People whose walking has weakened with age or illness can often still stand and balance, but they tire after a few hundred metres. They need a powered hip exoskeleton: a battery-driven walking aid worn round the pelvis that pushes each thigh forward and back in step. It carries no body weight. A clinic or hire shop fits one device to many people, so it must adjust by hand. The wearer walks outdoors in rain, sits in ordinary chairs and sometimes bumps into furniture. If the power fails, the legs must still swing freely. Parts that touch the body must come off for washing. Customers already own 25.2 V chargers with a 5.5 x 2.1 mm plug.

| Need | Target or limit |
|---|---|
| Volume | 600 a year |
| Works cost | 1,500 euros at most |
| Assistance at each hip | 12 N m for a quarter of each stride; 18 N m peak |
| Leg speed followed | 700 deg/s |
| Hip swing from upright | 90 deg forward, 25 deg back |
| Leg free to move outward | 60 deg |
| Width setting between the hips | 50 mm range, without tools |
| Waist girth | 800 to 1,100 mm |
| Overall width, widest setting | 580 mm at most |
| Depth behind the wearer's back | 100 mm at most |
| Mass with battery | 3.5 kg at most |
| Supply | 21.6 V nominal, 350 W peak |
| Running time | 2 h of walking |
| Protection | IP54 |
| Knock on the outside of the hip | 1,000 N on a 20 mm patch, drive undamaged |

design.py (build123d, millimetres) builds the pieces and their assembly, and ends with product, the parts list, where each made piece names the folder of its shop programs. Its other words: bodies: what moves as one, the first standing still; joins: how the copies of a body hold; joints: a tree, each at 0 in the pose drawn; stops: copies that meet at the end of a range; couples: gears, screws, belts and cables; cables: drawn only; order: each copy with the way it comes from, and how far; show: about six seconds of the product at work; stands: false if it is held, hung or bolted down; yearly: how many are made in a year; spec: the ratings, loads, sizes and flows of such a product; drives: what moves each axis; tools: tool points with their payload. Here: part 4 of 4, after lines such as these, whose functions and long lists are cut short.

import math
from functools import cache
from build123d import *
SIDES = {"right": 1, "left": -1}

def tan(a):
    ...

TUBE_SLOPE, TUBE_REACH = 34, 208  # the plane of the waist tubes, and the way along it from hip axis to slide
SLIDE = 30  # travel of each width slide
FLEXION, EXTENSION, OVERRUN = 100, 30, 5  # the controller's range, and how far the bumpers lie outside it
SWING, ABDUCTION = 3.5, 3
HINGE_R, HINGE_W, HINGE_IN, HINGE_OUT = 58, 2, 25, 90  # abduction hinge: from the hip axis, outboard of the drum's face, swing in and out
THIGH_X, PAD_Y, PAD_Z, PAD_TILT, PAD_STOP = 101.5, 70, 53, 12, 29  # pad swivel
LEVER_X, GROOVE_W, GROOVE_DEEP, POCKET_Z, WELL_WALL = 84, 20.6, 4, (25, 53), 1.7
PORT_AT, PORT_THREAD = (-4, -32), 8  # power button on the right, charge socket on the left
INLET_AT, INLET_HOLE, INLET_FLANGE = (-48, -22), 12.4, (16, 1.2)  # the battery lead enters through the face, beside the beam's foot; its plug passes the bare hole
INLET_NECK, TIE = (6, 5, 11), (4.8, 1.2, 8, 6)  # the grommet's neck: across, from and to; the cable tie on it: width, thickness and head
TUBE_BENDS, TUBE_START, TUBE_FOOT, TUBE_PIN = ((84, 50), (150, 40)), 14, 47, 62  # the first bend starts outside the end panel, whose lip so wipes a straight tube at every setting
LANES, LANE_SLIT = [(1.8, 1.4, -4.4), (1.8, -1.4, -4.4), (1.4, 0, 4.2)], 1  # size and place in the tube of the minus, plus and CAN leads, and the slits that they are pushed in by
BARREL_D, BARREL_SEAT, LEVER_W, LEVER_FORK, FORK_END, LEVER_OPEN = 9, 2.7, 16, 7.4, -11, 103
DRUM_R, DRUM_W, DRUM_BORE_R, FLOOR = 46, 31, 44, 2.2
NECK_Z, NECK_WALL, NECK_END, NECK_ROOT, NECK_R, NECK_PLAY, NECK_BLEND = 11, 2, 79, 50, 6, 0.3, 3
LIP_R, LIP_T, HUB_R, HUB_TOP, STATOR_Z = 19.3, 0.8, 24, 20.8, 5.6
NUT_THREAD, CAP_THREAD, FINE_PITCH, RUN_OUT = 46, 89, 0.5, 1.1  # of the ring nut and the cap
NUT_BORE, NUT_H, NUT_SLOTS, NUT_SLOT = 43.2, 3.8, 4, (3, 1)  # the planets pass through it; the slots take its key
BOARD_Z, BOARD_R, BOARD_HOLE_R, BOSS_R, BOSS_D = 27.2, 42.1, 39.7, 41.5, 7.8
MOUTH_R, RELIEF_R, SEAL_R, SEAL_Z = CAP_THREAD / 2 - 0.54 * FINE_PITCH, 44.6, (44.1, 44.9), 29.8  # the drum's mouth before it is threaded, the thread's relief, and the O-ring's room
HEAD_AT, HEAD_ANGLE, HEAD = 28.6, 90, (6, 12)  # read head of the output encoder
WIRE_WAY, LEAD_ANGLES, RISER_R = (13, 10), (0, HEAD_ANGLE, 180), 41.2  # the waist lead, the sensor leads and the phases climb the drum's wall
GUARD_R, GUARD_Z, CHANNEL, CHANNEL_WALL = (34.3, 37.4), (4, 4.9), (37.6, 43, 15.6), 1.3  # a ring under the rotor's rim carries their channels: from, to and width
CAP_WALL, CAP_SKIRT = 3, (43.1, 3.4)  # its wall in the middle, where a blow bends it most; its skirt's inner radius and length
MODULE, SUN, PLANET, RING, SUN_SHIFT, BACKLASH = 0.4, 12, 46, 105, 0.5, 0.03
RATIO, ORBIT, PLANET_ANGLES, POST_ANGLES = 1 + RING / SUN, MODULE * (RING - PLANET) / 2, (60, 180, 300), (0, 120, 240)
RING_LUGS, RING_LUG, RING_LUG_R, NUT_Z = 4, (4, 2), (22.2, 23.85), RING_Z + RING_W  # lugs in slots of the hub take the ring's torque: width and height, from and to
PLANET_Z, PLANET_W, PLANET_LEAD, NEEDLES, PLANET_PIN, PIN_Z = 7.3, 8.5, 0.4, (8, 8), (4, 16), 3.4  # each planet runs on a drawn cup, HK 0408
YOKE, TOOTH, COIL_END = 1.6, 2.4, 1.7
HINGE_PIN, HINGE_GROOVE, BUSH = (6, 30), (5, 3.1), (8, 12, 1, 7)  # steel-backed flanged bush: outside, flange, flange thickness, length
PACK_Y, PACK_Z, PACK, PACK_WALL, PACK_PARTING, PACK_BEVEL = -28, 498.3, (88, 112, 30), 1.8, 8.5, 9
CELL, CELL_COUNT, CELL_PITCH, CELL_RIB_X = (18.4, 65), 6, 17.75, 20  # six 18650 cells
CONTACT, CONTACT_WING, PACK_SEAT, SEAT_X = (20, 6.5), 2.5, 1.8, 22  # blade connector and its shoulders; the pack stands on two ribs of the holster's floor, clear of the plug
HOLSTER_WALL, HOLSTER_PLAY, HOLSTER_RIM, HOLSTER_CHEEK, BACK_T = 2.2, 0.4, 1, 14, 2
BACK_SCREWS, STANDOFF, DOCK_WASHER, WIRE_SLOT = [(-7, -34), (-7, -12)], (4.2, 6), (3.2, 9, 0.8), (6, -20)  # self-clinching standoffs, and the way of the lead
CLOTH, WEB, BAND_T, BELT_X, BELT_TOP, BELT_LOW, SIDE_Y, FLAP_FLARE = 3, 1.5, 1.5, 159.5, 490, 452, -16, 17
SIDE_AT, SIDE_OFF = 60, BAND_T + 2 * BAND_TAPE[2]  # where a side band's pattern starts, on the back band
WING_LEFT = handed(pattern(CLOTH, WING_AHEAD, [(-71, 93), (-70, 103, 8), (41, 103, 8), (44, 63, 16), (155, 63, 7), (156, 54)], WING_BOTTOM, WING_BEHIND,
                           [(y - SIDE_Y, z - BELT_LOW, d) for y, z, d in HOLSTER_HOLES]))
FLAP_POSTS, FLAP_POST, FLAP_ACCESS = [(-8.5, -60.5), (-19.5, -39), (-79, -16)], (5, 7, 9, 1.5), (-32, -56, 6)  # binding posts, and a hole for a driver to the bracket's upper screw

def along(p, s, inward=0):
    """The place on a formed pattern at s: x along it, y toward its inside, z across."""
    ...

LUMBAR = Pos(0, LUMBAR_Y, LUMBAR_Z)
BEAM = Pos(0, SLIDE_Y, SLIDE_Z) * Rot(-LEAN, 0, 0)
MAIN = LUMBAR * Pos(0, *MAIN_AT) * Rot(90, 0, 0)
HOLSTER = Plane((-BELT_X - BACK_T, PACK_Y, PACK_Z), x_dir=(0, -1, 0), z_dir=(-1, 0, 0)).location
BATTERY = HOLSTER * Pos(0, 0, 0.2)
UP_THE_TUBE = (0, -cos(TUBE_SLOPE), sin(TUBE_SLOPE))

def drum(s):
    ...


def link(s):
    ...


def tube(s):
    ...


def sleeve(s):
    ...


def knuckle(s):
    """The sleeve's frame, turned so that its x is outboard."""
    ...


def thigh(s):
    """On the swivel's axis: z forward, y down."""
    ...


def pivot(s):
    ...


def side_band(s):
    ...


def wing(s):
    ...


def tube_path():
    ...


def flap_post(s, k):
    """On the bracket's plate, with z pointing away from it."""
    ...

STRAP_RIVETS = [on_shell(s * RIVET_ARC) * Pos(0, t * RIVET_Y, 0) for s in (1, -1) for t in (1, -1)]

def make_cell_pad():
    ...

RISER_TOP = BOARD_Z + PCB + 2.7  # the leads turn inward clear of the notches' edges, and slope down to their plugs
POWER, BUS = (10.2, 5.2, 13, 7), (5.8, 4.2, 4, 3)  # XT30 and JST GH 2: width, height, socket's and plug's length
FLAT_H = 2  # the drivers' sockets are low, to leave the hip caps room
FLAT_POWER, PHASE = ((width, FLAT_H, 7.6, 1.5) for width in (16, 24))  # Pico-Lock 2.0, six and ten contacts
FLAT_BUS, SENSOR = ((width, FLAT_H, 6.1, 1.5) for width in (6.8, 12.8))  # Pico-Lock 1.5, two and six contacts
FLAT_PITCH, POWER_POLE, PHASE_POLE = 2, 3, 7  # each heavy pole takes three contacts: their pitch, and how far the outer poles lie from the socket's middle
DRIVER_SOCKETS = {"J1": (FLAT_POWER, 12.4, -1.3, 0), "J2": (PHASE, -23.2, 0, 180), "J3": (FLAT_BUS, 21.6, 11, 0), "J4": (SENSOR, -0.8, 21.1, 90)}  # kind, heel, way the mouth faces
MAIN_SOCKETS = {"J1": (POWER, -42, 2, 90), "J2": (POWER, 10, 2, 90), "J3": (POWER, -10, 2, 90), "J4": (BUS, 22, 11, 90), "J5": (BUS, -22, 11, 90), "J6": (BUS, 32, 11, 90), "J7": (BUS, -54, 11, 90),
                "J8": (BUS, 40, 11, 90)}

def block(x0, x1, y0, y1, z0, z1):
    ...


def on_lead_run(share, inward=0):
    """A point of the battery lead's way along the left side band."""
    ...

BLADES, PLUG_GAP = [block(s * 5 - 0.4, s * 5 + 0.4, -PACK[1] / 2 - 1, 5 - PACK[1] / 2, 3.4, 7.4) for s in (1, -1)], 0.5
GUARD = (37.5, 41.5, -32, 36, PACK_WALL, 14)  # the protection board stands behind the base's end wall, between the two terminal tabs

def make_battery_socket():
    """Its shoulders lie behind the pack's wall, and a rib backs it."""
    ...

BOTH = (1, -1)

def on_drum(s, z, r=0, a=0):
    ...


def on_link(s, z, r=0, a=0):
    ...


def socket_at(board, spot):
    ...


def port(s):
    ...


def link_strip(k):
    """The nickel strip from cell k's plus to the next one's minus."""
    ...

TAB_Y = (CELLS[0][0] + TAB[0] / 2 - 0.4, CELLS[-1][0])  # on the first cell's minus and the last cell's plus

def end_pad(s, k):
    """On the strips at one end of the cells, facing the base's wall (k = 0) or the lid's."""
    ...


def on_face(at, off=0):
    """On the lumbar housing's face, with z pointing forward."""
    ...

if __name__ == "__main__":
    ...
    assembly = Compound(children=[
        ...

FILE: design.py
        *[end_pad(s, k) * make_cell_pad() for s in BOTH for k in (0, 1)],  # Cell pad
        BATTERY * block(*GUARD),  # Protection board-1
        BATTERY * make_battery_socket(),  # Battery socket-1
    ])


# ---------------------------------------------------------------- Product

GREY, DARK, NAVY, BLUE, METAL = "#55585c plastic", "#26282a plastic", "#383c46 cloth", "#35aee0 anodised", "#6a6c70 anodised"

MADE = {
    ("PC-ABS", GREY): ["Lumbar front shell", "Lumbar rear shell", "Inner cover"],
    ("TPE", GREY): ["End panel right", "End panel left"],  # a firm TPU, 60 Shore D
    ("PC-ABS V0", GREY): ["Holster"],
    ("PC-ABS V0", "#3a3c3e plastic"): ["Battery base", "Battery lid"],
    ("PA6-GF30", "#45474a plastic"): ["Thigh shell", "Belt bracket right", "Belt bracket left", "Bracket cap"],
    ("PA6", "black plastic"): ["Lead guard"],
    ("acetal (POM)", "black plastic"): ["Cam washer"],
    ("acrylic", "#62666e plastic"): ["Badge"],
    ("rubber EPDM", "black rubber"): ["Tube grommet"],
    ("PP", "black plastic"): ["Flap stiffener right", "Flap stiffener left"],  # woven polypropylene, pressed stiff, as in load-bearing belts
    ("aluminium 6061-T6", BLUE): ["Hip housing", "Waist tube", "Clamp lever"],
    ("aluminium 6061-T6", METAL): ["Cross beam"],
    ("aluminium 6061-T6", "#55585c anodised"): ["Hip cap"],
    ("aluminium 7075-T6", METAL): ["Output link", "Rod sleeve", "Clamp jaw", "Ring nut"],
    ("aluminium 7075-T6", "aluminium"): ["Carrier", "Carrier cover", "Rotor hub", "Stop lug"],
    ("aluminium 5052-H32", "#3a3c3f anodised"): ["Holster back", "Belt stiffener"],
    ("stainless steel 303", "stainless steel"): ["Lever barrel"],
    ("stainless steel 304", "stainless steel"): ["Bearing retainer"],
    ("stainless steel 420", "stainless steel"): ["Hinge pin"],
    ("alloy steel 42CrMo4", "#35aee0 paint"): ["Thigh rod right", "Thigh rod left"],
    ("alloy steel 42CrMo4", "steel"): ["Ring gear"],
    ("case-hardening steel 16MnCr5", "steel"): ["Sun gear", "Planet gear"],
    ("FR4", "green"): ["Main board", "Driver board"],
    ("fabric", NAVY): ["Back band", "Side band right", "Side band left", "Belt wing right", "Belt wing left", "Wing pocket", "Wing skin", "Hip flap right", "Hip flap left", "Cuff", "Battery strap"],
    ("fabric", "#26282a cloth"): ["Waist webbing", "Cuff strap", "Cuff loop", "Cuff tab", "Upper binding", "Lower binding", "Band binding", "Side binding right", "Side binding left"],
    ("felt", "#26282a cloth"): ["Output seal"],
    ("foam", "#2b2c2d cloth"): ["Lumbar pad", "Side pad", "Wing pad", "Thigh pad"],
    ("foam", "black rubber"): ["Upper gasket", "Lower gasket", "Washer wiper", "Cell pad"],  # closed-cell EPDM
}
STOCK = {"Case screw": "TAPPING 2.9x13", "Beam screw": "ISO7380 M4x8", "Belt screw": "ISO7380 M4x12", "Clamp screw": "ISO4762 M4x30", "Jaw screw": "ISO4762 M4x20", "Main board screw": "TAPPING 2.2x6.5",
         "Stop screw": "ISO4762 M3x6", "Neck pin": "ISO2338 3x16", "Stop pin": "ISO2338 4x12", "Sun clip": "DIN6799 2.3", "Carrier screw": "ISO4762 M2.5x8",
         "Driver screw": "ISO7045 M2x6", "Rotor bearing outer": "BEARING 688", "Rotor bearing inner": "BEARING 688", "Pilot bearing outer": "BEARING 683", "Pilot bearing inner": "BEARING 683",
         "Cap seal": "ORING 88x1", "Screw seal": "ORING 3.8x1", "Flange screw": "ISO4762 M3x10", "Flange dowel": "ISO2338 3x8", "Cover screw": "ISO7380 M3x6", "Bracket screw": "TAPPING 2.9x19",
         "Flap screw": "ISO7380 M4x6", "Hinge set screw": "ISO4026 M3x5", "Sleeve pin": "ISO2338 3x12", "Strap rivet": "RIVET 3x3.3", "Holster screw": "TAPPING 2.9x9.5", "Dock standoff": "STANDOFF M3x6",
         "Dock screw": "ISO7380 M3x6", "Panel nut": "ISO4035 M8x1"}
UNITS = [  # what is sold, its material and finish, and its parts with their grams
    ("frameless brushless outer-rotor motor 68 x 14, 36 teeth, 42 poles, 24 V, 0.25 N m per root watt, 1.3 N m rated in pulsed duty, 2 N m peak, with thermistor", "electrical steel M270-35A", "copper",
     {"Stator": 150, "Rotor": 62}),
    ("thin crossed-roller bearing 30 x 41 x 5, preloaded", "bearing steel 100Cr6", "steel", {"Output bearing outer": 12, "Output bearing inner": 9}),
    ("drawn-cup needle roller bearing HK 0408, 4 x 8 x 8", "bearing steel 100Cr6", "steel", {"Needle cage": 1.6}),
    ("hardened and ground dowel pin ISO 8734 4 x 16", "bearing steel 100Cr6", "steel", {"Planet pin": 1.6}),
    ("coiled spring pin ISO 8750 4 x 12", "spring steel", "steel", {"Swivel pin": 0.8}),
    ("spring lock washer DIN 7980 M3, 3.1 x 5.6 x 1", "spring steel", "steel", {"Stop washer": 0.1}),
    ("large washer ISO 7093 M3, 3.2 x 9 x 0.8", "stainless steel 304", "stainless steel", {"Dock washer": 0.3}),
    ("barrel of a binding post, 5 x 7, M4, head 9", "stainless steel 304", "blackened steel", {"Flap post": 0.9}),
    ("rivet-on strap bridge (footman loop) for 25 mm webbing", "stainless steel 304", "blackened steel", {"Strap bridge": 3}),
    ("oval rubber grommet for an 18 x 8 slot in a 3 mm wall", "rubber EPDM", "black rubber", {"Lead grommet": 0.5}),
    ("vent membrane on a self-adhesive ring, 10 mm, IP67", "PET", "white plastic", {"Vent patch": 0.05}),
    ("sensor magnet, disc 6 x 2.5, N35H, magnetised across its diameter", "magnet NdFeB", "chrome", {"Encoder magnet": 0.53}),
    ("absolute magnetic ring encoder 61 x 53, 14 bit, 3.3 V", "PA6", "black plastic", {"Encoder head": 1, "Encoder ring": 3.5}),
    ("polyurethane rubber bumper pad 12.6 x 5 x 4.2, 90 Shore A", "rubber", "black rubber", {"Bumper": 0.3}),
    ("flanged PTFE-lined plain bush 6 x 8 x 7, stainless back", "stainless steel 316", "stainless steel", {"Hinge bush": 1.4}),
    ("XT30 connector, 15 A", "PA6", "yellow plastic", {"Power socket": 1.2, "Power plug": 0.9}),
    ("Molex Pico-Lock 2.0 six-way connector, 2 mm high, 15 A a pole on three contacts in parallel", "PA6", "black plastic", {"Flat power socket": 0.4, "Flat power plug": 0.3}),
    ("Molex Pico-Lock 2.0 ten-way connector, 2 mm high, 15 A a pole on three contacts in parallel", "PA6", "black plastic", {"Phase socket": 0.6, "Phase plug": 0.5}),
    ("JST GH two-pole connector", "PA6", "white plastic", {"Signal socket": 0.1, "Signal plug": 0.1}),
    ("Molex Pico-Lock 1.5 two-pole connector, 2 mm high", "PA6", "black plastic", {"Flat signal socket": 0.1, "Flat signal plug": 0.1}),
    ("Molex Pico-Lock 1.5 six-pole connector, 2 mm high", "PA6", "black plastic", {"Sensor socket": 0.2, "Sensor plug": 0.2}),
    ("sealing grommet for a 12.4 mm hole in a 2 mm wall and a flat twin lead, IP67", "rubber EPDM", "black rubber", {"Inlet grommet": 0.9}),
    ("cable tie 4.8 wide, cut short", "PA6", "black plastic", {"Inlet tie": 0.4}),
    ("latching push-button switch M8 x 1 with a 3 V ring lamp, 36 V 1 A, IP65", "stainless steel 304", "stainless steel", {"Power button": 4}),
    ("sealed DC jack 5.5 x 2.1, M8 x 1, 30 V 5 A, IP67 when unplugged", "brass C360", "chrome", {"Charge socket": 4}),
    ("side-release buckle for 50 mm webbing, adjustable at both ends", "acetal (POM)", DARK, {"Buckle socket": 13, "Buckle tongue": 9}),
    ("sew-on hook-and-loop tape, cut to length", "fabric", "#26282a cloth", {"Hook tape": 0.5, "Loop tape": 1}),
    ("low-profile sew-on hook-and-loop tape 50 wide, cut to length", "fabric", "#26282a cloth", {"Band hook": 1, "Band loop": 0.8}),
    ("hook-and-loop tape 20 wide, cut to length", "fabric", "#26282a cloth", {"Pad hook": 0.3, "Pad loop": 0.3}),
    ("self-adhesive hook-and-loop tape 20 wide, cut to length", "fabric", "#26282a cloth", {"Thigh hook": 0.3, "Thigh loop": 0.3}),
    ("sew-on wrap sleeve for a cable, 15 wide, cut to length", "fabric", "#26282a cloth", {"Lead sleeve": 1.2}),
    ("magnetic strap catch for 30 mm webbing", "PA6-GF30", GREY, {"Catch base": 4, "Catch cap": 6}),
    ("two-pole blade battery connector with mounting flanges, 20 A", "PBT-GF30", "black plastic", {"Battery socket": 2.7, "Holster plug": 2.4}),
    ("lithium-ion cell, size 18650, 3.6 V 3 Ah, 20 A, in a steel can", "steel DC01", "#3f7fc0 plastic", {"Cell": 46}),
    ("self-adhesive insulating paper sleeve with end ring, 18.4 x 64", "card", "#4d7d62 paint", {"Cell sleeve": 0.7}),
    ("pure nickel strip 27 x 8 x 0.3", "nickel", "chrome", {"Cell strip": 0.6}),
    ("pure nickel solder tab 8 x 0.3, angled 7 x 7", "nickel", "chrome", {"Terminal tab": 0.3}),
    ("6S lithium-ion protection board (BMS) 20 A with a 15 A fuse, balancing and thermistor", "FR4", "green", {"Protection board": 9}),
]
PIECES = {name: {"folder": name.lower().replace(" ", "_"), "material": material, "finish": finish} for (material, finish), names in MADE.items() for name in names}
PIECES |= {name: {"bought": size} for name, size in STOCK.items()}
PIECES |= {name: {"bought": sold, "material": material, "finish": finish, "grams": grams} for sold, material, finish, parts in UNITS for name, grams in parts.items()}
PIECES["Rotor"]["finish"] = "blackened steel"
PIECES["Flap stiffener right"]["flexible"] = PIECES["Flap stiffener left"]["flexible"] = True
for name, male, d, pitch, z0, z1 in [("Power button", True, PORT_THREAD, 1, 0, -8), ("Charge socket", True, PORT_THREAD, 1, 0, -8), ("Flap post", False, 4, 0.7, 0, -FLAP_POST[1])]:
    PIECES[name]["threads"] = [{"male": male, "d": d, "pitch": pitch, "from": [0, 0, z0], "to": [0, 0, z1]}]
for name, male, d, z0, z1 in [("Hip housing", False, NUT_THREAD, HUB_TOP, NUT_Z - RUN_OUT), ("Ring nut", True, NUT_THREAD, 0.3, NUT_H - NUT_SLOT[1]),
                              ("Hip housing", False, CAP_THREAD, SEAL_Z, BOARD_Z + RUN_OUT), ("Hip cap", True, CAP_THREAD, 0.3 - CAP_SKIRT[1], SEAL_Z - DRUM_W)]:
    PIECES[name].setdefault("threads", []).append({"male": male, "d": d, "pitch": FINE_PITCH, "from": [0, 0, z0], "to": [0, 0, z1]})


def spot(place, *at):
    return [round(v, 3) for v in (place * Pos(*at or (0, 0, 0))).position]


def way(place, *direction):
    return [round(b - a, 5) for a, b in zip(place.position, (place * Pos(*direction)).position)]


def step(copies, direction=None, travel=60, **more):
    put = {"put": [copies] if isinstance(copies, str) else copies, **more}
    return put | {"from": list(direction), "travel": travel} if direction else put


def group(name, *steps):
    return {"group": name, "steps": list(steps)}


def lead(d, colour, *corners):
    """A wire through corners (body, point), each rounded to a little over three diameters."""
    points, through = [Vector(p) for _, p in corners], []
    ways = [(b - a).normalized() for a, b in zip(points, points[1:])]
    reach = [0, *(3.2 * d * tan(u.get_angle(v) / 2) for u, v in zip(ways, ways[1:])), 0]
    for k, heading in enumerate(ways):
        span = (points[k + 1] - points[k]).length
        share = min(1, span / (reach[k] + reach[k + 1] or 1))
        ends = [(corners[k][0], points[k] + heading * reach[k] * share), (corners[k + 1][0], points[k + 1] - heading * reach[k + 1] * share)]
        through += [[body, [round(v, 2) for v in p], [round(v, 3) for v in heading]] for body, p in (ends if span - reach[k] - reach[k + 1] > 0.5 else ends[1:] if k else ends[:1])]
    return {"d": d, "finish": f"{colour} rubber", "through": through}


def out_of(board, place, across=0, beyond=0):
    """A point behind a plug, in line with one of its poles."""
    kind = place[0]
    return spot(socket_at(board, place), kind[2] + kind[3] + beyond, across, FLAT_H / 2 if kind[1] == FLAT_H else 2.2)


numbered = lambda name, first, last: [f"{name}-{k}" for k in range(first, last + 1)]
cells, papers, strips, tabs, cell_pads = (numbered(name, 1, count) for name, count in (("Cell", CELL_COUNT), ("Cell sleeve", CELL_COUNT), ("Cell strip", CELL_COUNT - 1), ("Terminal tab", 2), ("Cell pad", 4)))
pack = cells + papers + strips + tabs + cell_pads + ["Battery base-1", "Battery lid-1", "Protection board-1", "Battery socket-1", "Vent patch-2"]
dock = ["Holster-1", "Holster back-1", "Holster plug-1", "Catch base-1", "Catch cap-1", "Battery strap-1", *numbered("Holster screw", 1, 4)]
dock += [copy for name in ("Dock standoff", "Dock washer", "Dock screw") for copy in numbered(name, 1, 2)]
on_belt = {"right": ["Wing pocket-1", "Buckle socket-1"], "left": ["Wing skin-1", "Buckle tongue-1", "Lead sleeve-1", "Side pad-1", *numbered("Pad hook", 3, 4), *numbered("Pad loop", 3, 4), *dock, *pack]}
bodies = {"frame": []}
joins, joints, stops, couples, drives, tools, cables, built, legs, levers, brackets = ([] for _ in range(11))
for side, s in SIDES.items():
    n = 1 if s > 0 else 2
    one = lambda *names: [f"{name}-{n}" for name in names]
    each = lambda name, count: [f"{name}-{(n - 1) * count + k + 1}" for k in range(count)]
    out, inward, axis = (s, 0, 0), (-s, 0, 0), spot(drum(s))
    rod, bracket, hip_flap, other = f"Thigh rod {side}-1", f"Belt bracket {side}-1", f"Hip flap {side}-1", "left" if s > 0 else "right"
    planets, cages, pins, bushes, straps = each("Planet gear", 3), each("Needle cage", 3), each("Planet pin", 3), each("Hinge bush", 2), each("Cuff strap", 2)
    board_sockets, board_plugs = (one(*(f"{kind} {half}" for kind in ("Flat power", "Phase", "Flat signal", "Sensor"))) for half in ("socket", "plug"))
    hooks, loops, pad_hooks, pad_loops = (each(name, 2) for name in ("Hook tape", "Loop tape", "Thigh hook", "Thigh loop"))
    posts, post_screws, bridges, rivets, inlay = each("Flap post", 3), each("Flap screw", 3), each("Strap bridge", 2), each("Strap rivet", 4), f"Flap stiffener {side}-1"
    band, binding, belt_wing = (f"{name} {side}-1" for name in ("Side band", "Side binding", "Belt wing"))
    trims = one("Upper binding", "Lower binding") + each("Cuff loop", 2) + ["Cuff tab-1"] * (s < 0)
    bodies |= {
        f"lever {side}": one("Clamp lever"),
        f"drum {side}": one("Waist tube", "Tube grommet", "Hip housing", "Neck pin", "Stop pin", "Stop lug", "Output bearing outer", "Bearing retainer", "Ring gear", "Ring nut", "Stator", "Lead guard", "Driver board", "Encoder head")
        + one("Hip cap", "Cap seal", "Bracket cap") + each("Driver screw", 4) + each("Bracket screw", 2) + posts + post_screws + board_sockets + board_plugs
        + [bracket, hip_flap, inlay, belt_wing, band, binding] + one("Band loop", "Wing pad", "Waist webbing") + on_belt[side],
        f"link {side}": one("Output link", "Output bearing inner", "Carrier", "Carrier cover", "Rotor bearing outer", "Pilot bearing outer", "Encoder ring", "Output seal", "Inner cover", "Cover screw")
        + pins + bushes + each("Carrier screw", 3) + each("Flange screw", 6) + each("Flange dowel", 2) + each("Bumper", 2),
        f"rotor {side}": one("Rotor", "Rotor hub", "Sun gear", "Sun clip", "Encoder magnet", "Rotor bearing inner", "Pilot bearing inner"),
        **{f"planet {side} {k + 1}": [planets[k], cages[k]] for k in range(3)},
        f"leg {side}": one("Rod sleeve", "Hinge pin", "Hinge set screw", "Sleeve pin", "Swivel pin") + [rod],
        f"cuff {side}": one("Thigh shell", "Thigh pad", "Cuff") + straps + hooks + loops + pad_hooks + pad_loops + bridges + rivets + trims,
    }
    joins += [[*one(a, b), how] for a, b, how in [
        ("Waist tube", "Hip housing", "glue"), ("Neck pin", "Hip housing", "press"), ("Stop pin", "Hip housing", "press"), ("Ring gear", "Hip housing", "glue"),
        ("Stator", "Hip housing", "glue"), ("Encoder head", "Hip housing", "glue"), ("Rotor bearing outer", "Carrier cover", "press"),
        ("Pilot bearing outer", "Carrier", "press"), ("Encoder ring", "Output link", "glue"), ("Output seal", "Output link", "glue"), ("Rotor", "Rotor hub", "glue"), ("Sun gear", "Rotor hub", "press"),
        ("Encoder magnet", "Rotor hub", "glue"), ("Rotor bearing inner", "Rotor hub", "glue"), ("Pilot bearing inner", "Sun gear", "glue"), ("Tube grommet", "Waist tube", "press"), ("Sleeve pin", "Rod sleeve", "press"),
        ("Hinge pin", "Rod sleeve", "press"), ("Stop lug", "Stop pin", "press"), ("Lead guard", "Hip housing", "glue")]]
    joins += [[copy, *one(to), how] for copies, to, how in [
        (pins, "Carrier", "glue"), (bushes + each("Flange dowel", 2), "Output link", "press"), (each("Bumper", 2), "Output link", "glue"), (board_sockets, "Driver board", "solder"),
        ([rod], "Rod sleeve", "glue"), (loops + trims, "Cuff", "sew"), (pad_hooks, "Thigh shell", "glue"), (pad_loops, "Thigh pad", "glue")] for copy in copies]
    joins += [[cage, planet, "press"] for cage, planet in zip(cages, planets)] + [[strap, bridge, "tie"] for strap, bridge in zip(straps, bridges)] + [[inlay, hip_flap, "sew"]]
    joins += [[hook, strap, "sew"] for hook, strap in zip(hooks, straps)] + [[*one("Washer wiper"), "Lumbar rear shell-1", "glue"]]
    joins += [[*one("Swivel pin"), rod, "press"], [*one("Wing pad"), belt_wing, "glue"], [*one("Band hook"), "Back band-1", "sew"]]
    joins += [[copy, belt_wing, "sew"] for copy in (hip_flap, band, *one("Waist webbing"))] + [[copy, band, "sew"] for copy in (binding, *one("Band loop"))]
    joints += [
        {"name": f"clamp {side}", "type": "hinge", "on": "frame", "moves": f"lever {side}", "at": spot(pivot(s)), "axis": [-1, 0, 0], "range": [0, LEVER_OPEN], "holds_by": "hand"},
        # The width is set with the buckle open and the side band peeled off its tape, so that the whole side of the belt follows its hip
        {"name": f"width {side}", "type": "slide", "on": "frame", "moves": f"drum {side}", "at": spot(BEAM, s * LEVER_X, 0, 0), "axis": out, "range": [0, SLIDE], "after": {f"clamp {side}": 90},
         "holds_by": one("Clamp jaw", "Waist tube")},
        {"name": f"hip {side}", "type": "hinge", "on": f"drum {side}", "moves": f"link {side}", "at": axis, "axis": [1, 0, 0], "range": [SWING - EXTENSION, SWING + FLEXION]},
        {"name": f"motor {side}", "type": "hinge", "on": f"drum {side}", "moves": f"rotor {side}", "at": axis, "axis": [1, 0, 0]},
        *({"name": f"planet {side} {k + 1}", "type": "hinge", "on": f"link {side}", "moves": f"planet {side} {k + 1}", "at": spot(on_link(s, PLANET_Z + PLANET_W / 2, ORBIT, a)), "axis": [1, 0, 0]}
          for k, a in enumerate(PLANET_ANGLES)),
        # The wearer's thigh moves these two. A leg swings fully inward only when the other is lifted out of its way, and outward at any time
        {"name": f"abduction {side}", "type": "hinge", "on": f"link {side}", "moves": f"leg {side}", "at": spot(sleeve(s)), "axis": way(sleeve(s), 0, -s, 0),
         "range": [-HINGE_IN - ABDUCTION, HINGE_OUT - ABDUCTION], "after": {f"hip {other}": 70}, "holds_by": "load"},
        {"name": f"swivel {side}", "type": "hinge", "on": f"leg {side}", "moves": f"cuff {side}", "at": spot(thigh(s)), "axis": [1, 0, 0], "range": [-PAD_STOP, PAD_STOP], "holds_by": "load"},
    ]
    stops += [{"joint": f"width {side}", "at": at, "between": one("Waist tube", "Stop screw")} for at in (0, SLIDE)]
    stops += [{"joint": f"abduction {side}", "at": at - ABDUCTION, "between": one("Rod sleeve", "Output link")} for at in (-HINGE_IN, HINGE_OUT)]
    stops += [{"joint": f"swivel {side}", "at": t * PAD_STOP, "between": one("Swivel pin", "Thigh shell")} for t in BOTH]
    couples += [{"follows": f"motor {side}", "drive": f"hip {side}", "ratio": RATIO, "between": [*one("Sun gear"), planets[0]], "planet": True}]
    couples += [{"follows": f"planet {side} {k + 1}", "drive": f"hip {side}", "ratio": -RING / PLANET, "between": [planets[k], *one("Ring gear")], "planet": True} for k in range(3)]
    # Rated as such aids are, for the pulses of walking: 12 N m for a quarter of each stride. That is 6 N m RMS, which it bears without end: the winding loses 6.7 W, iron and driver 1.5 W,
    # and drum, cap and tube shed 0.43 W/K, so they get 19 K warmer than the air. The thermistor cuts back only a drive that is stalled or covered
    drives += [{"joint": f"hip {side}", "by": one("Stator", "Rotor"), "rated": 12, "peak": 18, "speed": 700, "brake": False}]
    tools += [{"on": f"Thigh shell-{n}", "at": spot(thigh(s)), "payload_kg": 4}]

    along_pin, down, to_thigh = way(sleeve(s), 0, 1, 0), way(sleeve(s), 0, 0, -1), way(thigh(s), 0, 0, -1)
    built += [
        *(group(f"planet {side} {k + 1}", step(planets[k]), step(cages[k], out, 10)) for k in range(3)),
        # The gear train is built in the open, where the sun is seen into mesh; a rest under the sun's end takes the press of the hub
        group(f"carrier {side}", step(one("Carrier")), step(one("Pilot bearing outer", "Pilot bearing inner"), inward, 10), step(pins, out, 20),
              *(step(f"@planet {side} {k + 1}", out, 15) for k in range(3)), step(one("Sun gear"), out, 25), step(one("Sun clip"), path=[way(link(s), -4.4, 0, 0), [-s * 15, 0, 0]]),
              step(one("Carrier cover"), out, 10), step(each("Carrier screw", 3), out, 15), step(one("Rotor bearing outer", "Rotor bearing inner"), out, 10), step(one("Rotor hub"), out, 10),
              step(one("Encoder magnet"), out, 5)),
        group(f"link {side}", step(one("Output link")), step(one("Encoder ring", "Output seal") + each("Bumper", 2) + each("Flange dowel", 2), out, 15),
              *(step(bush, path=[way(link(s), 0, -t * (BUSH[3] - 0.5), 0), way(link(s), 25, 0, 0)]) for bush, t in zip(bushes, BOTH))),
        group(f"driver {side}", step(one("Driver board")), step(board_sockets, out, 10)),
        group(f"cap {side}", step(one("Hip cap")), step(one("Cap seal"), inward, 10)),
        group(f"drive {side}", step(one("Hip housing")), step(one("Output bearing outer", "Output bearing inner"), out, 35), step(one("Bearing retainer"), out, 30), step(one("Ring gear"), out, 30),
              step(one("Ring nut"), out, 20), step(one("Encoder head", "Stop pin"), inward, 15), step(one("Stop lug"), inward, 10), step(one("Stator"), out, 35),
              step(one("Waist tube"), UP_THE_TUBE, 40), step(one("Neck pin"), out, 30), step(one("Tube grommet"), inward, 10), step(one("Lead guard"), out, 35), step(f"@carrier {side}", out, 40),
              step(f"@link {side}", inward, 25), step(each("Flange screw", 6), inward, 15), step(one("Inner cover"), inward, 10), step(one("Cover screw"), inward, 15), step(one("Rotor"), out, 35),
              step(f"@driver {side}", out, 10), step(each("Driver screw", 4), out, 10),
              *(step(plug, path=[way(socket_at(on_drum(s, BOARD_Z), place), place[0][2] / 2 + 0.5, 0, 0), [s * 15, 0, 0]]) for plug, place in zip(board_plugs, DRIVER_SOCKETS.values())),
              step(f"@cap {side}", out, 10)),
        group(f"band {side}", step(band), step([binding, *one("Band loop")], (s, -1, 0), 20), *(step(copy, (1, 1, 0), 20) for copy in ["Lead sleeve-1"] * (s < 0))),
        group(f"washer {side}", step(one("Cam washer")), step(one("Screw seal"), way(BEAM, 0, 1, 0), 5)),
        group(f"lever {side}", step(one("Clamp lever")), step(one("Lever barrel"), out, 20)),
        group(f"cuff {side}", step(one("Cuff")), step(trims[:2], (0, -1, 0), 100), step(trims[2:4], (0, -1, 0), 30), *(step(tab, (1, 0, 0), 10) for tab in trims[4:]),
              *(step(loop, (-t, 0, 0), 15) for loop, t in zip(loops, BOTH))),
        *(group(f"strap {side} {k + 1}", step(bridges[k]), step(straps[k], in_place="threaded"), step(hooks[k], (t, 0, 0), 15)) for k, t in enumerate(BOTH)),
        group(f"shell {side}", step(one("Thigh shell")), step(pad_hooks, to_thigh, 40), *(step(f"@strap {side} {k + 1}", to_thigh, 40) for k in range(2)),
              *(step(rivet, way(thigh(s) * place, 0, 0, 1), 10) for rivet, place in zip(rivets, STRAP_RIVETS))),
        group(f"pad {side}", step(one("Thigh pad")), step(pad_loops, way(thigh(s), 0, 0, 1), 10)),
        group(f"leg {side}", step(rod), step(one("Rod sleeve"), [-v for v in down], 40), step(one("Sleeve pin"), along_pin, 20), step(f"@shell {side}", path=[[-s * 40, 0, 0]]), step(one("Swivel pin"), to_thigh, 20),
              step(f"@pad {side}", to_thigh, 70), step(f"@cuff {side}", (0, -1, 0), 110)),
    ]
    levers += [step(f"@washer {side}", way(BEAM, 0, -1, 0), 30), step(f"@lever {side}", way(BEAM, 0, -1, 0), 30), step(one("Clamp screw"), way(BEAM, 0, -1, 0), 40)]
    brackets += [step(bracket, inward, 20), step(one("Bracket cap"), out, 20), step(each("Bracket screw", 2), inward, 50)]
    legs += [*(step(post, way(flap_post(s, k), 0, 0, 1), 9) for k, post in enumerate(posts)), *(step(screw, way(flap_post(s, k), 0, 0, -1), 10) for k, screw in enumerate(post_screws)),
             step(f"@leg {side}", down, 20), step(one("Hinge pin"), along_pin, 35),
             step(one("Hinge set screw"), way(knuckle(s), -1, 0, 0), 10)]

    # The waist lead: minus, plus and the CAN pair run from the main board in a slack loop, through the beam's grommet and the tube, and up the guard's channel to the driver.
    # It is made and tested with its plugs on, and threaded from the drum before the neck pin is pressed in, as that crosses the bore: the main board's plugs pass the neck, the tube, the end panel and the beam's window.
    # At the driver, minus, plus and each phase fork in a sleeved splice into three 20 AWG tails, one to each of their contacts; the tails are drawn as one core
    body, board, path = f"drum {side}", on_drum(s, BOARD_Z), tube_path()
    power, bus = ("J2", "J4") if s > 0 else ("J3", "J5")
    for (d, *lane), (colour, main, place, pole, riser, hole) in zip(LANES, (("black", power, "J1", -2.5, -4.5, (4, -1.5)), ("red", power, "J1", 2.5, -1.5, (1.2, -1.5)), ("white", bus, "J3", 0, 5, (1.4, 1.6)))):
        main, place, across = MAIN_SOCKETS[main], DRIVER_SOCKETS[place], lane[0]
        inside = [(path @ (k / 24) + Vector(0, 0, 1).cross(path % (k / 24)) * across + Vector(0, 0, s * lane[1])) for k in range(24)]
        mouth = lambda reach, x=hole[0], z=hole[1]: spot(tube(s), x, TUBE_REACH + reach, s * z)
        plug_x, loop_x = out_of(MAIN, main, pole)[0], s * (44 - 2 * across)
        cables += [lead(d, colour, ("frame", out_of(MAIN, main, pole)), ("frame", out_of(MAIN, main, pole, 4)), ("frame", spot(LUMBAR, plug_x, -14, 2)), ("frame", spot(LUMBAR, loop_x, -24, 6)),
                        ("frame", mouth(21 - across, abs(loop_x))), ("frame", mouth(21 - across)), ("frame", mouth(across)), ("frame", mouth(across, TUBE_START - 3, lane[1])),
                        *((body, spot(tube(s), *p)) for p in inside), (body, spot(drum(s), TUBE_FOOT + 6, lane[1], NECK_Z + across)), (body, spot(drum(s), RISER_R, riser, NECK_Z + across)),
                        (body, spot(drum(s), RISER_R, riser, RISER_TOP)), *([(body, out_of(board, place, pole, 4))] if place[0] == FLAT_BUS else []), (body, out_of(board, place, pole)))]
    # The three phases, the thermistor pair and the encoder's five cores pass under the guard's ring and up its channels. Cores that share a sheath are one cable
    for d, colour, place, pole, start in [(1.4, "black", "J2", y, (30, STATOR_Z - COIL_END)) for y in (-3.5, 0, 3.5)] + [(0.8, "white", "J4", -2, (30, STATOR_Z - COIL_END)), (1, "grey", "J4", 2, (HEAD_AT - 2, FLOOR))]:
        place = DRIVER_SOCKETS[place]
        corners_at = [start, (GUARD_R[0] - 1.5, FLOOR + 0.9), (RISER_R + 1, FLOOR + 0.9), (RISER_R - 0.5, RISER_TOP)]
        ends = [(math.copysign(PHASE_POLE, pole), beyond) for beyond in (2, 0)] if place[0] == PHASE and pole else [(pole, 0)]
        cables += [lead(d, colour, *((body, spot(drum(s) * Rot(0, 0, place[3]), r, pole, z)) for r, z in corners_at), *((body, out_of(board, place, *end)) for end in ends))]

# Supply rails and what hangs on them:
#   pack, 21.6 V (25.2 charged), 16 A peak: cells, protection board with its 15 A fuse, blade connector, sheathed battery lead, J1 and a second fuse on the main board;
#   a lead from each terminal tab and a sense wire from each cell strip to the protection board
#   switched 21.6 V: Q1 on the main board, turned on by the power button (J6), which is also the stop: it cuts both drives
#   each hip, 21.6 V, 8 A peak: J2 or J3, waist lead, J1 of its driver (15 A, three contacts a pole); CAN by J4 or J5 to J3 of the driver
#   each motor, 13 A peak a phase: three half bridges on its driver, J2 (15 A, three contacts a phase), phase leads; no brakes and no fans
#   12 V, 0.1 A for the gate drivers and 3.3 V, 0.1 A for logic, on each driver; thermistor and output encoder on its J4, rotor encoder chip on its underside
#   3.3 V, 0.4 A for controller, radio, inertial sensor and beeper on the main board, and for the button's lamp (J8); lamp and beeper warn of a low pack, a hot motor or a fault
#   charge, 25.2 V, 1 A: charge socket, J7, diode, fuse, pack
on_frame = lambda *points: [("frame", p) for p in points]
on_left = lambda *points: [("drum left", p) for p in points]
in_pack = lambda *points: on_left(*(spot(BATTERY, *p) for p in points))
# The battery lead is a flat twin cable in a sheath. It lies under the side pad and in its sleeve; under the lumbar pad it has a slack loop for the width slide.
slot_x, slot_y = WIRE_SLOT
inlet, lying = on_face(INLET_AT), BAND_T + 1.3
cables += [lead(2.4, "black", *on_left(
    spot(HOLSTER, slot_x, 4 - PLUG_GAP - PACK[1] / 2, -1.1), spot(HOLSTER, slot_x - 1, slot_y - 6, -1.1), spot(HOLSTER, slot_x + 5, slot_y + 4, -BACK_T - BAND_T - CLOTH - 1.5),
    *(spot(wing(-1) * along(WING_LEFT, at, CLOTH), 0, 0, PACK_Z + slot_y - BELT_LOW + 4) for at in (42, 54, 66, 77)), *(spot(side_band(-1), *on_lead_run(k / 6, BAND_T / 2 + 1.4)) for k in range(7))),
    *on_frame(*(spot(inlet, *p) for p in [(-20, -17, lying + SIDE_OFF), (-18, 35, lying), (2, 35, lying), (1, 16, 8.5), (0, 0, 8.5), (0, 0, -INLET_NECK[2])])))]
slit_z, way_y, board_x = PACK[2] / 2, -42.4, (GUARD[0] + GUARD[1]) / 2
for colour, t in (("red", 1), ("black", -1)):
    inlet_x, pole = INLET_AT[0], t * 2.5
    cables += [lead(2, colour, *on_frame(spot(inlet, t, 0, -INLET_NECK[2]), spot(LUMBAR, inlet_x - 4 + t, -19 - t, -9 - t), spot(LUMBAR, inlet_x + 2 * t, -19 - t, 4 + t),
                                         out_of(MAIN, MAIN_SOCKETS["J1"], pole, 6), out_of(MAIN, MAIN_SOCKETS["J1"], pole)))]
    tab_y = TAB_Y[t > 0]
    cables += [lead(2, colour, *in_pack((board_x - 1.5, tab_y - t * 2, slit_z), (board_x - 1, tab_y - t * 8, slit_z + 2.5), (board_x, tab_y - t * 14, GUARD[5])))]
    cables += [lead(2, colour, *in_pack((board_x, GUARD[2], 5.4 + 1.1 * t), (board_x, way_y - 1, 5.4 + 1.1 * t), (30, way_y - 1, 5.4 + 1.1 * t), (22, -51.5, 5.4 + 1.1 * t), (CONTACT[0] / 2 + CONTACT_WING, -51.5, 5.4 + 1.1 * t)))]
    for s, place, row, back in ((1, "J6", 1, -7), (1, "J8", -1, -10), (-1, "J7", 0, -7)):
        place, end = MAIN_SOCKETS[place], spot(port(s), row, t, -13)
        cables += [lead(1, colour, *on_frame(out_of(MAIN, place, t * 0.6), out_of(MAIN, place, t * 0.6, 5), spot(LUMBAR, s * 62, back + t, -9), spot(LUMBAR, s * 76, PORT_AT[0] + t, PORT_AT[1] - s * row), end))]
for k in range(CELL_COUNT - 1):  # the sense wires leave by the slits between the end walls; the far ones come back under the first cell
    strip_at, back_y, low = (BATTERY.inverse() * link_strip(k)).position, way_y + 0.9 - k / 2, PACK_WALL + 0.5
    near = [(board_x, strip_at.Y, slit_z + 0.4), (board_x, strip_at.Y + 5, GUARD[5])]
    far = [(-board_x, strip_at.Y, slit_z), (-board_x, strip_at.Y, low + k / 2 + 1), (-board_x, back_y, low + k / 2), (-30, back_y, low), (board_x + k / 2 - 1, back_y, low), (board_x + k / 2 - 1, GUARD[2], low)]
    cables += [lead(0.8, "white", *in_pack(tuple(strip_at), *(near if k % 2 else far)))]

main_sockets, main_plugs = (numbered(f"Power {half}", 1, 3) + numbered(f"Signal {half}", 1, 5) for half in ("socket", "plug"))
joins += [[paper, to, "glue"] for k, (paper, cell) in enumerate(zip(papers, cells)) for to in (cell, "Battery base-1" if k % 2 else "Battery lid-1")]
joins += [[tabs[0], cells[0], "weld"], [tabs[1], cells[-1], "weld"]] + [[pad, strips[k], "glue"] for pad, k in zip(cell_pads, (1, 1, 2, 2))]
joins += [[f"Pad {tape}-{k + 1}", to[k // 2], how] for k in range(4) for tape, to, how in (("hook", ("Back band-1", "Belt wing left-1"), "sew"), ("loop", ("Lumbar pad-1", "Side pad-1"), "glue"))]
joins += [[copy, "Main board-1", "solder"] for copy in main_sockets] + [[strip, cell, "weld"] for k, strip in enumerate(strips) for cell in cells[k:k + 2]]
joins += [["Badge-1", "Lumbar rear shell-1", "glue"], ["Band binding-1", "Back band-1", "sew"], ["Lead sleeve-1", "Side band left-1", "sew"], ["Vent patch-1", "Lumbar front shell-1", "glue"],
          ["Vent patch-2", "Battery lid-1", "glue"], ["Wing skin-1", "Belt wing left-1", "sew"], ["Wing pocket-1", "Belt wing right-1", "sew"], ["Battery strap-1", "Belt wing left-1", "sew"],
          ["Battery strap-1", "Catch cap-1", "sew"], ["Catch base-1", "Holster-1", "glue"], ["Battery lid-1", "Battery base-1", "glue"], ["Protection board-1", "Battery base-1", "glue"],
          ["Battery socket-1", "Battery base-1", "glue"], ["Lead grommet-1", "Cross beam-1", "snap"], ["Inlet grommet-1", "Lumbar front shell-1", "snap"], ["Inlet tie-1", "Inlet grommet-1", "tie"],
          ["Upper gasket-1", "Lumbar front shell-1", "glue"], ["Lower gasket-1", "Lumbar front shell-1", "glue"], *([copy, "Holster back-1", "press"] for copy in numbered("Dock standoff", 1, 2))]
# Each waist webbing runs round the bar of a ladder lock, which grips it under load
ahead, behind, left, right, up = way(BEAM, 0, 1, 0), way(BEAM, 0, -1, 0), (-1, 0, 0), (1, 0, 0), (0, 0, 1)
# Every screw in a metal thread gets threadlocker, the clamp and jaw screws a nylon patch so that they can be set again, gears, needles, cams and slides grease, and the boards a conformal coat; none of it is drawn
order = [
    *built,
    group("rear shell", step("Lumbar rear shell-1"), step(numbered("Washer wiper", 1, 2), ahead, 15), step("Badge-1", (0, -1, 0), 10)),
    group("buckle", step(["Buckle socket-1", "Buckle tongue-1"]), step(numbered("Waist webbing", 1, 2), in_place="threaded")),
    group("holster back", step("Holster back-1"), step(numbered("Dock standoff", 1, 2), left, 15)),
    group("main board", step("Main board-1"), step(main_sockets, (0, -1, 0), 10)),
    group("panel right", step("End panel right-1"), step("Power button-1", right, 20), step("Panel nut-1", left, 15)),
    group("panel left", step("End panel left-1"), step("Charge socket-1", left, 20), step("Panel nut-2", right, 15)),
    *(group(f"cell {k + 1}", step(cells[k]), step(papers[k], (0, (-1) ** k, 0), 70)) for k in range(CELL_COUNT)),

    group("cells", step("@cell 1"), *(step(f"@cell {k + 1}", up, 30) for k in range(1, CELL_COUNT)), step(strips[::2], (0, 1, 0), 5), step(strips[1::2] + tabs, (0, -1, 0), 10),
          step(cell_pads[:2], (0, -1, 0), 10), step(cell_pads[2:], (0, 1, 0), 5)),
    group("lid", step("Battery lid-1"), step("Vent patch-2", right, 30)),
    group("battery", step("Battery base-1"), step(["Battery socket-1", "Protection board-1"], left, 15), step("@cells", left, 30), step("@lid", left, 30)),
    group("holster", step("Holster-1"), step("Holster plug-1", right, 15), step("@holster back", right, 10), step(numbered("Holster screw", 1, 4), right, 15)),
    group("lumbar pad", step("Lumbar pad-1"), step(numbered("Pad loop", 1, 2), behind, 10)),
    group("side pad", step("Side pad-1"), step(numbered("Pad loop", 3, 4), left, 10)),
    group("back band", step("Back band-1"), step("Band binding-1", behind, 10), step(numbered("Pad hook", 1, 2) + numbered("Band hook", 1, 2), ahead, 10)),
    group("belt", step("@buckle"), step("Belt wing right-1", (-1, -1, 0), 40), step("Belt wing left-1", (1, -1, 0), 40), step("Wing pad-1", (-1, -1, 0), 20), step("Wing pad-2", (1, -1, 0), 20),
          step("Wing skin-1", (-1, 1, 0), 20), step("@band right", right, 30), step("@band left", left, 30), step("Wing pocket-1", (1, 1, 0), 20), step(numbered("Pad hook", 3, 4), right, 10),
          step("Hip flap right-1", left, 40), step("Hip flap left-1", right, 40), step("Flap stiffener right-1", left, 40), step("Flap stiffener left-1", right, 40),
          step("@holster", left, 30), step(numbered("Dock washer", 1, 2), right, 10), step(numbered("Dock screw", 1, 2), right, 15)),
    step("Lumbar front shell-1"), step("Vent patch-1", behind, 30), step(["Upper gasket-1", "Lower gasket-1"], (0, -1, 0), 10), step("Cross beam-1", behind, 50),
    step(numbered("Beam screw", 1, 2), ahead, 15), step("@main board", (0, -1, 0), 30), step(numbered("Main board screw", 1, 4), (0, -1, 0), 15),
    step(["@panel right"], (0, -1, 0), 60), step(["@panel left"], (0, -1, 0), 60), step("@drive right", right, 100), step("@drive left", left, 100), step("Lead grommet-1", UP_THE_TUBE, 10),
    step(numbered("Stop washer", 1, 2), UP_THE_TUBE, 20), step(numbered("Stop screw", 1, 2), UP_THE_TUBE, 20), step(numbered("Clamp jaw", 1, 2), behind, 20), step(numbered("Jaw screw", 1, 2), behind, 25),
    # The battery lead is threaded through the back band and plugged in here. Band and belt lie on the bench beside the housing, on that lead, until it is shut
    step("Inlet grommet-1", ahead, 15), step("Inlet tie-1", in_place="tied"), step(main_plugs, path=[[0, 0, POWER[2] / 2 + 0.5], [0, -30, 0]]),
    step("@rear shell", (0, -1, 0), 50), step(numbered("Case screw", 1, 6), (0, 1, 0), 40), *levers, *brackets,
    step("@back band", ahead, 20), step("Belt stiffener-1", ahead, 10), step(numbered("Belt screw", 1, 4), ahead, 20), step("@belt", (0, 1, 0), 250), *legs,
    step("@lumbar pad", ahead, 30), step("@side pad", right, 30),
    step("@battery", up, 120), step("Battery strap-1", up, 60), step(["Catch base-1", "Catch cap-1"], left, 15),
]


def stride(ahead_side, lift, push, seconds):
    """One step: a hip lifts its thigh while the other pushes back; hinges and pads follow the legs."""
    trailing = "left" if ahead_side == "right" else "right"
    return {"move": {f"hip {ahead_side}": lift, f"hip {trailing}": push, f"abduction {ahead_side}": 4, f"abduction {trailing}": -1, f"swivel {ahead_side}": 8, f"swivel {trailing}": -4}, "seconds": seconds}


product = {
    "name": "Hip walking-assistance exoskeleton",
    "yearly": 600,
    "pieces": PIECES,
    "bodies": bodies,
    "joins": joins,
    "joints": joints,
    "stops": stops,
    "couples": couples,
    "drives": drives,
    "tools": tools,
    "cables": cables,
    "order": order,
    "show": [
        {"move": {"clamp right": 90, "clamp left": 90}, "seconds": 0.5},
        {"move": {"width right": 20, "width left": 20}, "seconds": 0.4},
        {"move": {"width right": 0, "width left": 0}, "seconds": 0.4},
        {"move": {"clamp right": 0, "clamp left": 0}, "seconds": 0.5},
        stride("right", 35, -18, 0.6), stride("left", 35, -18, 0.7), stride("right", 35, -18, 0.7), stride("left", 35, -18, 0.7), stride("right", 75, -10, 0.9), stride("left", 75, -10, 1.1),
        {"move": {f"{joint} {side}": 0 for joint in ("hip", "abduction", "swivel") for side in SIDES}, "seconds": 0.7},
    ],
    "stands": False,  # it is worn: the wearer's waist holds the belt
    "spec": {"size": [460, 327, 555], "grams": 2720,
             "volts": 21.6, "watts": 350, "ip": 54, "run_hours": 2,
             "loads": [{"joint": f"hip {side}", "newton_metres": 18} for side in SIDES]},
}
